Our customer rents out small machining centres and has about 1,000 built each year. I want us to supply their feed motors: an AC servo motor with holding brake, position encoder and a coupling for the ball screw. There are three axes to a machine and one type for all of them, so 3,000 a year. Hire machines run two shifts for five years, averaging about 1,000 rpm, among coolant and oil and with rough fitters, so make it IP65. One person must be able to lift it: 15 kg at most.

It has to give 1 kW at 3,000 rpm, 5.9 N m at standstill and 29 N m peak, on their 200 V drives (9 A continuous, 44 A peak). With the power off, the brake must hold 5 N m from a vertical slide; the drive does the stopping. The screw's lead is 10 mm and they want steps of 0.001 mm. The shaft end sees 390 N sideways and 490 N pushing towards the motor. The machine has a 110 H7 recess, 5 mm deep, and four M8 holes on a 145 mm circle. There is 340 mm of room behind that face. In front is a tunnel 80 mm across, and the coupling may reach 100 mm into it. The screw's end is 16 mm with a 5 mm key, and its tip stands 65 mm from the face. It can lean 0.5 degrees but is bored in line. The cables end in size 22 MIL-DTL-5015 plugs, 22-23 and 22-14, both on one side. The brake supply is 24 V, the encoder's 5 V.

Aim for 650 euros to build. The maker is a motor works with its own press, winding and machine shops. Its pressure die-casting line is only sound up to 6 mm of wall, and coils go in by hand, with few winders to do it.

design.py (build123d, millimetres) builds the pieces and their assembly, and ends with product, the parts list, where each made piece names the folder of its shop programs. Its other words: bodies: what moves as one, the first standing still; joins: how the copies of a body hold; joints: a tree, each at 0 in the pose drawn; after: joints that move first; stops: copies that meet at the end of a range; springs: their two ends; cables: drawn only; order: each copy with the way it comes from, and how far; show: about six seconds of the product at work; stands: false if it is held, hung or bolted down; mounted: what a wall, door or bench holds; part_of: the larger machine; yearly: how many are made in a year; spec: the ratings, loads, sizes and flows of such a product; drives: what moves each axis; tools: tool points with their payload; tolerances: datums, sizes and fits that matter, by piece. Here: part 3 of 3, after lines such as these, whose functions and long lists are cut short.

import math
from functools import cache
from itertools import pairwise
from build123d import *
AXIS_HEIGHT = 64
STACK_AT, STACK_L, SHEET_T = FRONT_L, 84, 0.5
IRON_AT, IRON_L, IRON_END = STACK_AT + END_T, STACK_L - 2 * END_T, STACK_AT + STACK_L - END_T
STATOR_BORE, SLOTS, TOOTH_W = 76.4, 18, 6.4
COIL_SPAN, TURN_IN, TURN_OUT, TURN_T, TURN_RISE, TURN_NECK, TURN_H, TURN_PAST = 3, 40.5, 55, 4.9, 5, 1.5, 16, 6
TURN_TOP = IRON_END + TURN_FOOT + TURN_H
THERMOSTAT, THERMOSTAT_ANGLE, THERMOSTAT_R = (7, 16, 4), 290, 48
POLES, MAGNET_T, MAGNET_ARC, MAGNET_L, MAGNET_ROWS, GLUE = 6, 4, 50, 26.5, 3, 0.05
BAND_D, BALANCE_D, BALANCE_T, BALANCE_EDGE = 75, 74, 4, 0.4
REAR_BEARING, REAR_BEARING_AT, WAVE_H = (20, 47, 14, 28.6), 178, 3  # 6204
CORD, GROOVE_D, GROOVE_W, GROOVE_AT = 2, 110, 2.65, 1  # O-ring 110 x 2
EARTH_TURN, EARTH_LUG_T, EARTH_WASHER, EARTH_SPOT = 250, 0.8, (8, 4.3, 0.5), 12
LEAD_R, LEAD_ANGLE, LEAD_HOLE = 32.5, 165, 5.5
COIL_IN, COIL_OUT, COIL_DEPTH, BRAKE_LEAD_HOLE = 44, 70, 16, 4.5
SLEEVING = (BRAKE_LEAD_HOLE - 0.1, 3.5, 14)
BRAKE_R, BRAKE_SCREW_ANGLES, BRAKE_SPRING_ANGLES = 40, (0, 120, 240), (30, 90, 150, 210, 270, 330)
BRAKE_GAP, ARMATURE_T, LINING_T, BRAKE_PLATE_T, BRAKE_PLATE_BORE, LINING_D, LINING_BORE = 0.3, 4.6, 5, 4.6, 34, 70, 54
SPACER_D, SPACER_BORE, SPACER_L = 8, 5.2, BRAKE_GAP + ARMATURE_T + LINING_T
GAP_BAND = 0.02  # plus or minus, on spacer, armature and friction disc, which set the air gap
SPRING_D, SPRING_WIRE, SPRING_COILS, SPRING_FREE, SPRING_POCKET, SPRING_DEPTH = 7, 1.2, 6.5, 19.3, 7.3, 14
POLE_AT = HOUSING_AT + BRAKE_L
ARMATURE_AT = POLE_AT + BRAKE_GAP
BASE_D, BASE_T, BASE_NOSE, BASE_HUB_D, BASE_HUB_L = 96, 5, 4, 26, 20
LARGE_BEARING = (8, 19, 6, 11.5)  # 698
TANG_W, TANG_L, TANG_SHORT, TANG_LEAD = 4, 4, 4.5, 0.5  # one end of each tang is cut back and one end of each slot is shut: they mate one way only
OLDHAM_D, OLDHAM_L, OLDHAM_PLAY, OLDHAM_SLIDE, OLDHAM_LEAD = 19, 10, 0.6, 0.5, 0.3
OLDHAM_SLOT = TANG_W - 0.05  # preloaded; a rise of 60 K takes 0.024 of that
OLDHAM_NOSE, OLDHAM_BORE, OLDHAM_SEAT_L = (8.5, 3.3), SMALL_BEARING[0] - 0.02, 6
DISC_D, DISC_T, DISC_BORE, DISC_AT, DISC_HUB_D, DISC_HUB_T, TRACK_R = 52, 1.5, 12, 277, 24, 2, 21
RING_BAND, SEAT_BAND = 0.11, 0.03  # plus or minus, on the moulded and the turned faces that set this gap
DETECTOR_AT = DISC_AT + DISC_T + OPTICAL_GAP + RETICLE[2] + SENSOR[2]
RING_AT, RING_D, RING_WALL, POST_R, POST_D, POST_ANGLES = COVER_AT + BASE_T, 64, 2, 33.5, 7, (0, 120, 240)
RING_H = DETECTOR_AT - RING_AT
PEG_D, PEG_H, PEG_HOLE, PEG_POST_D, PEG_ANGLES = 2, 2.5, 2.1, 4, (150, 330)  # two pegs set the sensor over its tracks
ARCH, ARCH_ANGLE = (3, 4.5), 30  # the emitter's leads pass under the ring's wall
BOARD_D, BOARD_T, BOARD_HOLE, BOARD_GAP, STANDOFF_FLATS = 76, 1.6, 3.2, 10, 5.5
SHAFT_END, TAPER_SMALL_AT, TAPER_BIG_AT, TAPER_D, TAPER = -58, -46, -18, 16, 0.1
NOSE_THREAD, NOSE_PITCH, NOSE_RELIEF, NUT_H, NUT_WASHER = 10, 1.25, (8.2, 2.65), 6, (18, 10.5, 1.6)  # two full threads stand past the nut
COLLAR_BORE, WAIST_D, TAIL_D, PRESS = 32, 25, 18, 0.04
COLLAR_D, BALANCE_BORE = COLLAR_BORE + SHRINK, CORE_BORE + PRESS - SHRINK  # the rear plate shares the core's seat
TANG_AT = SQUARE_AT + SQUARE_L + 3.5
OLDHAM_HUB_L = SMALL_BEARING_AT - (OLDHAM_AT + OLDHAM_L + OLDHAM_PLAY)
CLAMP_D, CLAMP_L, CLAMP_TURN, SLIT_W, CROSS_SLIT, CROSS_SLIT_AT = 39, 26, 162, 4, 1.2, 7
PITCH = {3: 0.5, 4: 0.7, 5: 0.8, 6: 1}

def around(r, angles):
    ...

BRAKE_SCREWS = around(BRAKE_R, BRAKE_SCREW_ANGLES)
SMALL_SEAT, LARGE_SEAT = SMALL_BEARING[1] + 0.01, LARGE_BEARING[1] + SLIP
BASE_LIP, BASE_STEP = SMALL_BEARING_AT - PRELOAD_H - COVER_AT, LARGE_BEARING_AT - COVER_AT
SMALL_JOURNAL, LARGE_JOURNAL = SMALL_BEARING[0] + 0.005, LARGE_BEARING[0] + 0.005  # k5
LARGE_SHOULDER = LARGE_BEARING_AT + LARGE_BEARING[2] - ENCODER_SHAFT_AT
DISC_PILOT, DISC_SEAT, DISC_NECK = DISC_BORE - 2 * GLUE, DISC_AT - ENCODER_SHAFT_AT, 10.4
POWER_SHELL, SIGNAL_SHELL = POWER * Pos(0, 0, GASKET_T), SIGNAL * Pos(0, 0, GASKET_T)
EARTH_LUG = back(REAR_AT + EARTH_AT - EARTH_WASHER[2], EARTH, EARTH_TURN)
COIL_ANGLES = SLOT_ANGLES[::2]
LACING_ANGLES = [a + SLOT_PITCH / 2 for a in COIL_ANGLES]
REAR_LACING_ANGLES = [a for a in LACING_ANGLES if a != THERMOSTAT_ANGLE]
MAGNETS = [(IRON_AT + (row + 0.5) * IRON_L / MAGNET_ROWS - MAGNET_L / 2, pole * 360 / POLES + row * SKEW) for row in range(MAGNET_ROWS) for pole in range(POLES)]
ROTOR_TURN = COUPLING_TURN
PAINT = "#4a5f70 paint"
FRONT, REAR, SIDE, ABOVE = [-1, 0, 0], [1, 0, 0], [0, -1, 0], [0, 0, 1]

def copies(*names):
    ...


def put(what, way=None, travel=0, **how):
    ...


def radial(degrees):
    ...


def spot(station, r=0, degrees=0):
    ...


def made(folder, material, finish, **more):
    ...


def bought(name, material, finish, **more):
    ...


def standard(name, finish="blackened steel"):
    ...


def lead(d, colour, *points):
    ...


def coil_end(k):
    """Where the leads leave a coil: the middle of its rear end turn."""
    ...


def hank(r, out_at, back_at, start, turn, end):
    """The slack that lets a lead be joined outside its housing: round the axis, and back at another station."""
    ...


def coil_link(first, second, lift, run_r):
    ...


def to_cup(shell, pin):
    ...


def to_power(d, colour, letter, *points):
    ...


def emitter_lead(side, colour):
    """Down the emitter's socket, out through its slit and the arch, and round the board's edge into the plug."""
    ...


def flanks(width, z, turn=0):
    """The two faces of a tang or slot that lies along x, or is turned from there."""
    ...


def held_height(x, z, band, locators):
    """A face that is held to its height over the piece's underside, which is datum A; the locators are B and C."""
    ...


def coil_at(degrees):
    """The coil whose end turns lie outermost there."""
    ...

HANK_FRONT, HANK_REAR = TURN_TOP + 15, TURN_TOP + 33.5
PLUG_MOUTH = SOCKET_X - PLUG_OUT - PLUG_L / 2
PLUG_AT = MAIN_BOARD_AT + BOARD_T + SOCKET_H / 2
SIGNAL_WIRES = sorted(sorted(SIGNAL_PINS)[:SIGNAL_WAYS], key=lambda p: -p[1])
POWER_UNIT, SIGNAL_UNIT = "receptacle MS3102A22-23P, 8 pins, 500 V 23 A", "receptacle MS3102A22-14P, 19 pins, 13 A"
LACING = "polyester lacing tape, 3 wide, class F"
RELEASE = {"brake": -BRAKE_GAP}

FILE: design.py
# The drive, its fuses, its contactor and the stop button stand in the machine's cabinet; the cables end at the two receptacles.
# Power: 3 x 200 V from the drive, 9 A at stall and 44 A peak, pins A, B, C, 2 mm2 leads to three phases of three coils each, in star; pin D to the earth lug.
# Earth: the lug's toothed washer bites the rear bracket's bare boss; a spring pin at each end bites bracket and end plate, whose turned faces the tie bolts clamp together.
# Thermal switch: pins E and F, to the drive's alarm input. Brake: 24 V 0.9 A from the cabinet's brake relay, pins G and H; the stop button opens the contactor and that relay.
# Encoder: 5 V, 0.25 A at most, from the drive, through the signal receptacle and its plug to the main board, over the board link to the detector board and the emitter's plug; A, B, Z, U, V, W return as RS-422 pairs.
# Still to be worked out, with the line drivers: the interpolator, which is to hold the light steady and divide each of the disc's 1250 lines into 20 counts, 25,000 a turn.
# Magnets and disc are glued in jigs that go by the tangs' long ends; the base's slots trim the zero, with the rotor locked by direct current.
product = {
    "name": "AC servo motor, 1 kW, with brake, encoder and disc coupling",
    "yearly": 3000,
    "pieces": {
        "Front bracket": made("front_bracket", "aluminium A356", PAINT),
        "Rear bracket": made("rear_bracket", "aluminium A356", PAINT),
        "Brake housing": made("brake_housing", "aluminium A356", PAINT),
        "Encoder cover": made("encoder_cover", "aluminium A356", PAINT),
        "Retainer": made("retainer", "mild steel S235", "zinc steel"),
        "Rating plate": made("rating_plate", "PET", "#3a2226 plastic"),
        "Approval label": made("approval_label", "PET", "white plastic"),
        "Stator lamination": made("stator_lamination", "electrical steel M400-50A", "steel"),
        "Slot liner": made("slot_liner", "PET", "white plastic"),
        "Slot wedge": made("slot_wedge", "PET", "#d8c9a0 plastic"),
        "Front end plate": made("front_end_plate", "mild steel S235", "steel"),
        "Rear end plate": made("rear_end_plate", "mild steel S235", "steel"),
        "Phase separator": made("phase_separator", "PET", "white plastic"),
        "End turn cuff": made("end_turn_cuff", "PET", "white plastic"),
        "Shaft": made("shaft", "steel C45", "steel"),
        "Rotor lamination": made("rotor_lamination", "electrical steel M400-50A", "steel"),
        "Front balance plate": made("front_balance_plate", "aluminium 6061-T6", "aluminium"),
        "Balance plate": made("balance_plate", "aluminium 6061-T6", "aluminium"),
        "Brake body": made("brake_body", "mild steel S235", "zinc steel"),
        "Brake spring": made("brake_spring", "spring steel", "steel"),
        "Armature": made("armature", "mild steel S235", "steel"),
        "Brake plate": made("brake_plate", "mild steel S235", "steel"),
        "Brake spacer": made("brake_spacer", "stainless steel 303", "stainless steel"),
        "Brake hub": made("brake_hub", "steel C45", "blackened steel"),
        "Encoder base": made("encoder_base", "aluminium 6061-T6", "aluminium"),
        "Encoder shaft": made("encoder_shaft", "stainless steel 303", "stainless steel"),
        "Bearing spacer": made("bearing_spacer", "stainless steel 303", "stainless steel"),
        "Oldham hub": made("oldham_hub", "stainless steel 303", "stainless steel"),
        "Oldham disc": made("oldham_disc", "acetal (POM)", "black plastic"),
        "Emitter ring": made("emitter_ring", "PBT-GF30", "black plastic"),
        "Detector board": made("detector_board", "FR4", "green plastic"),
        "Main board": made("main_board", "FR4", "green plastic"),
        "Motor hub": made("motor_hub", "steel C45", "steel"),
        "Clamp hub": made("clamp_hub", "steel C45", "steel"),
        "Shim": made("shim", "stainless spring steel 301", "stainless steel"),
        "Bush": made("bush", "free-cutting steel 11SMnPb30", "blackened steel"),
        "Sleeve": made("sleeve", "free-cutting steel 11SMnPb30", "blackened steel"),

        "Stator coil": bought("motor stator winding: enamelled copper wire 3 x 0.9, class F, 24 turns, 200 V 9 A", "copper", "copper", grams=135),
        "Lacing": bought(LACING, "PET", "white plastic"),
        "Switch lacing": bought(LACING, "PET", "white plastic"),
        "Resin skin": bought("epoxy impregnating resin, class F, dipped, baked and painted over", "epoxy resin", PAINT, grams=13),
        "Thermal switch": bought("thermal switch 130 C, normally closed, 250 V 2.5 A", "PPS-GF40", "white plastic", grams=2),
        "Rotor magnet": bought("motor rotor magnet, SmCo arc R37 x 4 x 26.5, 50 degrees, Sm2Co17 grade 30, Br 1.1 T", "samarium cobalt", "nickel", grams=26.5),
        "Magnet band": bought("glass banding tape with epoxy resin", "glass fibre", "#d9cf9f plastic", grams=17),
        "Shaft seal": bought("radial shaft seal DIN 3760 AS 25 x 40 x 7", "rubber NBR", "black rubber", grams=8),
        "Wave spring": bought("wave spring washer for a 47 bearing, four waves, free height 4.5, 150 N at 3", "spring steel", "blackened steel", grams=2, flexible=True),
        "Preload washer": bought("wave spring washer for a 15 bearing, free height 2, 12 N at 1.3", "spring steel", "blackened steel", grams=0.1, flexible=True),
        "Spring pin": bought("slotted spring pin ISO 8752 4 x 12", "spring steel", "steel"),
        "Bearing circlip": bought("circlip DIN 471 25 x 1.2", "spring steel", "blackened steel", grams=2, flexible=True),
        "Hub circlip": bought("circlip DIN 471 15 x 1", "spring steel", "blackened steel", grams=1, flexible=True),
        "Lock washer": bought("spring lock washer DIN 7980 M6", "spring steel", PAINT),
        "Cover washer": bought("spring lock washer M4, captive on its screw", "spring steel", "zinc steel"),
        "Receptacle washer": bought("spring lock washer M3, captive on its screw", "spring steel", "blackened steel"),
        "Sealing washer": bought("bonded seal washer M5, steel with an NBR lip", "mild steel S235", "blackened steel"),
        "Woodruff key": bought("Woodruff key DIN 6888 5 x 6.5", "steel C45", "steel"),
        "Brake key": bought("parallel key DIN 6885 A 5 x 5 x 10", "steel C45", "steel"),
        "Earth washer": bought("serrated lock washer DIN 6798 A 4.3", "spring steel", "zinc steel"),
        "Lead sleeving": bought("silicone glass sleeving, bore 3.5", "silicone", "white rubber"),
        "Earth lug": bought("crimp ring terminal M4, 2 mm2", "copper", "tin"),
        "Brake coil": bought("brake solenoid coil on its bobbin, 24 V 22 W", "copper", "copper", grams=170),
        "Friction disc": bought(f"brake friction disc 70 x 5, square bore 25, ground to thickness within {GAP_BAND}", "phenolic laminate", "#5a4632 plastic", grams=30),
        "Code disc": bought("glass code disc 52 x 1.5, 1250 lines, index and 6-pole commutation tracks", "glass", "clear", grams=8),
        "Emitter": bought("infrared LED with collimating lens, TO-46, 850 nm 50 mA", "steel", "gold", grams=0.4),
        "Photo sensor": bought("photodiode array iC-LSC, 12 channels, optoQFN32 5 x 5 with a glass window", "epoxy resin", "black plastic", grams=0.1),
        "Reticle": bought("chrome-on-glass reticle 4 x 4 x 0.5: sine, cosine, index and commutation windows", "glass", "clear"),
        "Board spacer": bought("hexagon standoff M3 x 10, tapped through", "brass C360", "brass", threads=[{"male": False, "d": 3, "pitch": PITCH[3], "from": [0, 0, 0], "to": [0, 0, BOARD_GAP]}]),
        "Board link": bought("board stacking pin header 1 x 8, pitch 2.54", "PBT-GF30", "black plastic", grams=0.5),
        "Link socket": bought("board stacking socket 1 x 8, pitch 2.54, 7.1 high", "PBT-GF30", "black plastic", grams=0.6),
        "Emitter socket": bought("board socket JST S2B-PH-K", "PA6", "white plastic", grams=0.2),
        "Emitter plug": bought("crimp plug JST PHR-2", "PA6", "white plastic", grams=0.2),
        "Signal socket": bought("board socket JST S15B-PH-K", "PA6", "white plastic", grams=1),
        "Signal plug": bought("crimp plug JST PHR-15", "PA6", "white plastic", grams=1),
        "Gasket": bought("flange gasket for shell size 22, 1 thick", "rubber NBR", "black rubber"),
        "Power receptacle": bought(POWER_UNIT, "aluminium A380", "#22252e paint", grams=21),
        "Power insert": bought(POWER_UNIT, "bakelite", "#1b1b2c plastic", grams=14),
        "Power contact": bought(POWER_UNIT, "brass C360", "silver", grams=1.3),
        "Signal receptacle": bought(SIGNAL_UNIT, "aluminium A380", "#22252e paint", grams=21),
        "Signal insert": bought(SIGNAL_UNIT, "bakelite", "#1b1b2c plastic", grams=14),
        "Signal contact": bought(SIGNAL_UNIT, "brass C360", "silver", grams=0.6),
        "Front bearing outer ring": standard("BEARING 6205", "steel"),
        "Front bearing inner ring": standard("BEARING 6205", "steel"),
        "Rear bearing outer ring": standard("BEARING 6204", "steel"),
        "Rear bearing inner ring": standard("BEARING 6204", "steel"),
        "Small bearing outer ring": standard("BEARING 696", "steel"),
        "Small bearing inner ring": standard("BEARING 696", "steel"),
        "Disc bearing outer ring": standard("BEARING 698", "steel"),
        "Disc bearing inner ring": standard("BEARING 698", "steel"),
        "O-ring": standard(f"ORING {GROOVE_D}x{CORD}", "black rubber"),
        "Bearing O-ring": standard(f"ORING {REAR_BEARING[1]}x{CORD}", "black rubber"),
        "Dowel": standard("ISO2338 4x12", "steel"),
        "Face screw": standard("ISO4762 M5x30"),
        "Tie bolt": bought("hexagon bolt DIN 931 M6 x 160, 8.8", "bolt steel 23MnB4", PAINT, threads=[{"male": True, "d": 6, "pitch": 1, "from": [0, 0, -136], "to": [0, 0, -160]}]),
        "Housing screw": standard("ISO4762 M5x20", PAINT),
        "Cover screw": standard("ISO7045 M4x16", "zinc steel"),
        "Earth screw": standard("ISO7045 M4x10", "zinc steel"),
        "Brake screw": standard("ISO4762 M5x45"),
        "Base screw": standard("ISO7045 M4x12", "zinc steel"),
        "Ring screw": standard("ISO7045 M3x30", "zinc steel"),
        "Board screw": standard("ISO7045 M3x6", "zinc steel"),
        "Receptacle screw": standard("ISO7045 M3x10"),
        "Shaft washer": bought("plain washer ISO 7092 M10, small series", "mild steel S235", "blackened steel"),
        "Shaft nut": bought("all-metal prevailing-torque thin lock nut M10 x 1.25, 6 high", "bolt steel 23MnB4", "blackened steel", threads=[{"male": False, "d": NOSE_THREAD, "pitch": NOSE_PITCH, "from": [0, 0, 0], "to": [0, 0, NUT_H]}]),
        "Clamp screw": standard("ISO4762 M6x16"),
        "Coupling bolt": standard("ISO4017 M6x25"),
        "Coupling nut": standard("ISO4035 M6"),
    },
    "bodies": {
        "frame": ["Front bracket-1"],
        "rotor": copies("Shaft", "Rotor lamination", "Front balance plate", "Balance plate", "Rotor magnet", "Magnet band", "Bearing circlip", "Front bearing inner ring", "Rear bearing inner ring",
                        "Brake hub", "Brake key", "Hub circlip", "Friction disc", "Oldham disc", "Oldham hub", "Encoder shaft", "Small bearing inner ring", "Bearing spacer", "Disc bearing inner ring", "Code disc",
                        "Woodruff key", "Motor hub", "Shaft washer", "Shaft nut", "Shim", "Clamp hub", "Clamp screw", "Bush", "Sleeve", "Coupling bolt", "Coupling nut"),
        "armature": ["Armature-1"],
    },
    # Screws without a lock washer or lock nut are set with thread locker, which is not listed
    "joins": [
        *[[a, b, "weld"] for a, b in pairwise(copies("Front end plate", "Stator lamination", "Rear end plate"))],  # eight TIG seams along the stack
        *[[a, b, "weld"] for a, b in pairwise(copies("Rotor lamination"))],  # three TIG seams, laid with the sheets pressed on a pinned mandrel
        *[[f"Slot liner-{k + 1}", "Stator lamination-1", "glue"] for k in range(SLOTS)],  # the impregnating varnish
        *[[f"Slot {part}-{k + 1}", f"Stator coil-{(k - k % 2 * COIL_SPAN) % SLOTS // 2 + 1}", "glue"] for k in range(SLOTS) for part in ("liner", "wedge")],
        *[[name, coil_at(a), "glue"] for name, a in zip(copies("Phase separator"), 2 * COIL_ANGLES)],

        ["End turn cuff-1", "Front end plate-1", "glue"], ["End turn cuff-2", "Rear end plate-1", "glue"], ["Thermal switch-1", "Stator coil-7", "glue"],
        *[[name, coil_at(a), "tie"] for name, a in zip(copies("Lacing", "Switch lacing"), [*LACING_ANGLES, *REAR_LACING_ANGLES, THERMOSTAT_ANGLE])],
        ["Resin skin-1", "Stator lamination-1", "glue"],
        ["Front bracket-1", "Front end plate-1", "glue"], ["Rear bracket-1", "Rear end plate-1", "glue"],  # anaerobic flange sealant, which leaves the faces metal to metal
        *[[name, "Shaft-1", "press"] for name in copies("Rotor lamination", "Front balance plate", "Balance plate", "Front bearing inner ring", "Rear bearing inner ring")],
        ["Brake hub-1", "Shaft-1", "glue"],  # slid over its key with retaining compound for 175 C, so that no press force reaches the bearings; the circlip holds it on its shoulder
        *[[f"Rotor magnet-{k + 1}", f"Rotor lamination-{round((z + MAGNET_L / 2 - IRON_AT) / SHEET_T)}", "glue"] for k, (z, a) in enumerate(MAGNETS)],
        ["Magnet band-1", "Rotor magnet-1", "glue"],  # it bonds to all the magnets, and each magnet to all the sheets under it
        ["Bearing circlip-1", "Shaft-1", "snap"], ["Hub circlip-1", "Shaft-1", "snap"],
        ["Shaft seal-1", "Front bracket-1", "press"], ["Woodruff key-1", "Shaft-1", "press"], ["Dowel-1", "Rear bracket-1", "press"],
        *[[name, f"{end} {part}-1", "press"] for name, end in zip(copies("Spring pin"), ("Front", "Rear")) for part in ("bracket", "end plate")],
        ["Rating plate-1", "Rear bracket-1", "glue"], ["Approval label-1", "Rear bracket-1", "glue"],
        ["Brake coil-1", "Brake body-1", "glue"], ["Lead sleeving-1", "Brake body-1", "glue"],  # potted
        ["Disc bearing outer ring-1", "Encoder base-1", "glue"],  # retaining compound
        *[[name, "Encoder shaft-1", "press"] for name in copies("Disc bearing inner ring", "Small bearing inner ring", "Oldham hub")],
        ["Code disc-1", "Encoder shaft-1", "glue"], ["Emitter-1", "Emitter ring-1", "glue"], ["Reticle-1", "Photo sensor-1", "glue"],
        *[[name, "Detector board-1", "solder"] for name in copies("Photo sensor", "Board link", "Emitter socket")],
        *[[name, "Main board-1", "solder"] for name in copies("Link socket", "Signal socket")],
        ["Signal plug-1", "Signal socket-1", "press"], ["Emitter plug-1", "Emitter socket-1", "press"],  # held by their contacts and a friction lock
    ],
    "joints": [
        {"name": "rotor", "type": "hinge", "on": "frame", "moves": "rotor", "at": spot(0), "axis": REAR, "after": RELEASE},
        {"name": "brake", "type": "slide", "on": "frame", "moves": "armature", "at": spot(ARMATURE_AT), "axis": REAR, "range": [-BRAKE_GAP, 0]},  # the hot coil pulls 800 N; 500 N of springs on two faces at R31.2 hold 7.8 N m at a friction of 0.25, and 6.2 at 0.2
    ],
    "stops": [{"joint": "brake", "at": -BRAKE_GAP, "between": ["Armature-1", "Brake body-1"]}, {"joint": "brake", "at": 0, "between": ["Armature-1", "Friction disc-1"]}],
    "springs": [{"copy": name, "from": ["frame", spot(POLE_AT - SPRING_DEPTH, BRAKE_R, a)], "to": ["armature", spot(ARMATURE_AT, BRAKE_R, a)]} for name, a in zip(copies("Brake spring"), BRAKE_SPRING_ANGLES)],
    "drives": [
        {"joint": "rotor", "by": ["Stator coil-1", "Rotor magnet-1"], "rated": 5.9, "peak": 29, "speed": 18000, "brake": True},  # 0.78 N m an ampere; 5.9 N m holds at stall and falls to 3.2 at 3000 rpm
    ],
    "tools": [{"on": "Shaft-1", "at": spot((TAPER_SMALL_AT + TAPER_BIG_AT) / 2), "payload_kg": 40}],
    "cables": [
        *[to_power(3, colour, letter, (spot(TURN_TOP, *coil_end(k)), REAR), *hank(r, HANK_FRONT, HANK_REAR, coil_end(k)[1] - 22, 100, 125))
          for k, letter, colour, r in ((3, "C", "black", 38), (4, "B", "white", 42), (5, "A", "red", 46))],
        *[coil_link(k, k + 3, 9 + k % 3 * 2.2, 52.5) for k in range(3, 9)],
        coil_link(0, 1, 10, 47), coil_link(1, 2, 10, 47),  # the star point
        to_power(3, "green", "D", (list((EARTH_LUG * Pos(12, 0, 2.2)).position), radial(EARTH_TURN)), *hank(52, HANK_REAR, HANK_FRONT + 0.5, 250, 275, 235)),
        *[to_power(1.5, "yellow", letter, (spot(TURN_TOP + THERMOSTAT[2], r, THERMOSTAT_ANGLE + 4), REAR), *hank(r, HANK_FRONT, HANK_FRONT + 10, THERMOSTAT_ANGLE + 16, 330, 230)) for letter, r in (("E", 45.5), ("F", 47.3))],
        *[to_power(1.5, "blue", letter, *[(spot(POLE_AT - COIL_DEPTH - z, LEAD_R + side * 0.8, LEAD_ANGLE), FRONT) for z in (0, SLEEVING[2])], *hank(LEAD_R + side * 0.8, HANK_REAR - 2, HANK_REAR - 12, 185, 260, 215))
          for letter, side in (("G", 1), ("H", -1))],
        *[lead(0.9, "grey", ([PLUG_AT, PLUG_MOUTH, AXIS_HEIGHT + 14 - 2 * k], SIDE), *hank(42 + k // 3, PLUG_AT + 1 - k % 3, DETECTOR_AT - 4 + k % 3, 138, 90, 135), *to_cup(SIGNAL_SHELL, pin)) for k, pin in enumerate(SIGNAL_WIRES)],
        emitter_lead(-1, "black"), emitter_lead(1, "red"),
    ],
    "order": [
        {"group": "stator", "steps": [
            put("Front end plate-1"), *[put(name, REAR, 5) for name in copies("Stator lamination", "Rear end plate")],
            put(copies("Slot liner"), REAR, 90), put("End turn cuff-1", FRONT, 10), put("End turn cuff-2", REAR, 10),
            put(copies("Slot wedge"), REAR, 115), *[put(name, in_place="wound") for name in copies("Stator coil")],  # the wedges are drawn in with the coils
            put(copies("Phase separator")[:len(COIL_ANGLES)], FRONT, 25), put(copies("Phase separator")[len(COIL_ANGLES):], REAR, 25),
            put("Thermal switch-1", REAR, 10), put(copies("Lacing", "Switch lacing"), in_place="tied"), put("Resin skin-1", in_place="poured")]},  # dipped
        {"group": "rotor core", "steps": [put("Rotor lamination-1"), *[put(name, REAR, 5) for name in copies("Rotor lamination")[1:]]]},
        {"group": "rotor", "steps": [
            put("Shaft-1"), put("@rotor core", REAR, 205), put("Balance plate-1", REAR, 125), put("Front balance plate-1", FRONT, 110),
            *[put(name, radial(a + MAGNET_ARC / 2), 10) for name, (z, a) in zip(copies("Rotor magnet"), MAGNETS)], put("Magnet band-1", in_place="wound"),
            put(["Rear bearing inner ring-1", "Rear bearing outer ring-1"], REAR, 70)]},
        {"group": "rear bracket", "steps": [
            put("Rear bracket-1"), put("Spring pin-2", FRONT, 15), put("Dowel-1", REAR, 15), *[put(name, FRONT, 72) for name in ("Earth washer-1", "Earth lug-1", "Earth washer-2", "Earth screw-1")],
            put("Wave spring-1", FRONT, 70), put("Bearing O-ring-1", FRONT, 65)]},
        {"group": "power receptacle", "steps": [put(copies("Power receptacle", "Power insert", "Power contact"))]},
        {"group": "brake magnet", "steps": [put("Brake body-1"), put("Brake coil-1", REAR, 20), put("Lead sleeving-1", FRONT, 10)]},
        {"group": "encoder shaft", "steps": [
            put("Encoder shaft-1"), put(["Disc bearing inner ring-1", "Disc bearing outer ring-1"], FRONT, 30), put("Bearing spacer-1", FRONT, 20),
            put(["Small bearing inner ring-1", "Small bearing outer ring-1"], FRONT, 15)]},
        {"group": "emitter ring", "steps": [put("Emitter ring-1"), put("Emitter-1", REAR, 20)]},
        {"group": "detector board", "steps": [put("Detector board-1"), put("Photo sensor-1", FRONT, 5), put(["Board link-1", "Emitter socket-1"], REAR, 10), put("Reticle-1", FRONT, 5)]},
        {"group": "main board", "steps": [put("Main board-1"), put("Signal socket-1", REAR, 10), put("Link socket-1", FRONT, 10)]},
        {"group": "encoder", "steps": [
            put("Encoder base-1"), put("Preload washer-1", REAR, 25), put("@encoder shaft", REAR, 30), put("Oldham hub-1", FRONT, 15), put("@emitter ring", REAR, 25), put("Code disc-1", REAR, 10),
            put("@detector board", REAR, 10), put(copies("Ring screw"), FRONT, 40), put(copies("Board spacer"), REAR, 15), put("Emitter plug-1", radial(ARCH_ANGLE), 15),
            put("@main board", REAR, 15), put(copies("Board screw"), REAR, 15)]},
        {"group": "cover", "steps": [
            put("Encoder cover-1"), put("Gasket-2", SIDE, 10), put(copies("Signal receptacle", "Signal insert", "Signal contact"), SIDE, 20),
            put(copies("Receptacle washer")[4:], SIDE, 25), put(copies("Receptacle screw")[4:], SIDE, 15)]},
        put("Front bracket-1"), put("Spring pin-1", REAR, 15), put(["Front bearing inner ring-1", "Front bearing outer ring-1"], REAR, 40), put("Retainer-1", REAR, 25),
        put(copies("Sealing washer"), FRONT, 15), put(copies("Face screw"), FRONT, 45),
        put("@rotor", REAR, 110), put("Bearing circlip-1", FRONT, 75), put("Shaft seal-1", FRONT, 70),  # a tube through the seal's bore backs the inner ring while the shaft is pressed in
        # The magnets pull sideways: the shaft is held between centres, and the stator slides on four guide rods in the tie bolts' holes.
        put("@stator", REAR, 230), put("@rear bracket", REAR, 125), put(copies("Lock washer"), REAR, 25), put(copies("Tie bolt"), REAR, 180),
        put("@brake magnet", REAR, 50), put(copies("Brake spring"), REAR, 20), put("Brake key-1", radial(ROTOR_TURN), 10), put("Brake hub-1", REAR, 25), put("Hub circlip-1", REAR, 10),
        put("Armature-1", REAR, 25), put(copies("Brake spacer"), REAR, 15), put("Friction disc-1", REAR, 20), put("Brake plate-1", REAR, 15), put(copies("Brake screw"), REAR, 50),
        put("Gasket-1", SIDE, 10), put("@power receptacle", SIDE, 20), put(copies("Receptacle washer")[:4], SIDE, 25), put(copies("Receptacle screw")[:4], SIDE, 15),
        put("O-ring-1", REAR, 50), put("Brake housing-1", REAR, 50), put(copies("Housing screw"), REAR, 65),
        put("Oldham disc-1", REAR, 25), put("O-ring-2", REAR, 10), put("@encoder", REAR, 20), put(copies("Base screw"), REAR, 55),
        put("Signal plug-1", SIDE, 15), put("@cover", REAR, 50), put(copies("Cover washer"), REAR, 50), put(copies("Cover screw"), REAR, 60),
        put("Rating plate-1", ABOVE, 10), put("Approval label-1", ABOVE, 10),
        put("Woodruff key-1", radial(ROTOR_TURN + 90), 15), put("Motor hub-1", FRONT, 40), put("Shaft washer-1", FRONT, 15), put("Shaft nut-1", FRONT, 15),
        put(["Bush-1", "Bush-2", "Sleeve-3", "Sleeve-4"], FRONT, 15), *[put(name, FRONT, 10) for name in copies("Shim")], put(["Bush-3", "Bush-4", "Sleeve-1", "Sleeve-2"], FRONT, 15),
        put("Clamp hub-1", FRONT, 20), put(copies("Coupling bolt")[:2], FRONT, 35), put(copies("Coupling bolt")[2:], REAR, 32),
        put(copies("Coupling nut")[:2], REAR, 15), put(copies("Coupling nut")[2:], FRONT, 25), put("Clamp screw-1", radial(CLAMP_TURN - 90), 30),
    ],
    "show": [{"move": RELEASE, "seconds": 0.4}, {"move": {"rotor": 720}, "seconds": 2.4}, {"move": {"rotor": 630}, "seconds": 0.7}, {"move": {"rotor": 540}, "seconds": 0.7},
             {"move": {"rotor": 0}, "seconds": 1.6}, {"move": {"brake": 0}, "seconds": 0.4}],
    "tolerances": {
        "Shaft": {"features": flanks(TANG_W, TANG_AT + TANG_L / 2)},
        "Oldham hub": {"features": [*flanks(TANG_W, OLDHAM_HUB_L + TANG_L / 2), {"at": [OLDHAM_BORE / 2, 0, OLDHAM_SEAT_L / 2], "size": "H7"}]},
        "Oldham disc": {"features": flanks(OLDHAM_SLOT, TANG_L / 2) + flanks(OLDHAM_SLOT, OLDHAM_L - TANG_L / 2, 90)},
        "Front balance plate": {"features": [{"at": [COLLAR_BORE / 2, 0, BALANCE_T / 2], "size": "H7"}]},
        "Balance plate": {"features": [{"at": [BALANCE_BORE / 2, 0, BALANCE_T / 2], "size": "H7"}]},
        "Encoder shaft": {"features": [{"at": [LARGE_JOURNAL / 2, 0, LARGE_SHOULDER - LARGE_BEARING[2] / 2], "size": [-0.004, 0.002]},  # 8 k5
                                       {"at": [(LARGE_JOURNAL + DISC_NECK) / 4, 0, LARGE_SHOULDER], "place": SEAT_BAND}, {"at": [(DISC_PILOT + DISC_HUB_D) / 4, 0, DISC_SEAT], "place": SEAT_BAND}]},
        "Encoder base": {"features": [{"at": [(SMALL_SEAT + LARGE_SEAT) / 4, 0, BASE_STEP], "place": SEAT_BAND}, {"at": [TRACK_R, 0, BASE_T], "place": SEAT_BAND}]},
        "Emitter ring": held_height(POST_R + (POST_D + BOARD_HOLE) / 4, RING_H, RING_BAND, [[*xy, RING_H + PEG_H / 2] for xy in around((RING_D + PEG_D) / 2, PEG_ANGLES)]),
        "Brake spacer": held_height((SPACER_D + SPACER_BORE) / 4, SPACER_L, GAP_BAND, [[SPACER_D / 2, 0, SPACER_L / 2]]),
        "Armature": held_height((LINING_D + LINING_BORE) / 4, ARMATURE_T, GAP_BAND, [[*xy, ARMATURE_T / 2] for xy in BRAKE_SCREWS[:2]]),
    },
    "stands": False, "mounted": ["Front bracket-1"], "part_of": "feed axis of a machine tool",
    "spec": {"grams": 13600,
             "volts": 200, "watts": 1000, "ip": 65, "mates": [["Front bracket-1", "PCD 145"]],
             "loads": [{"on": "Motor hub-1", "newtons": 390, "way": [0, 0, -1]}, {"on": "Motor hub-1", "newtons": 490, "way": REAR}, {"joint": "rotor", "newton_metres": 29}]},
}
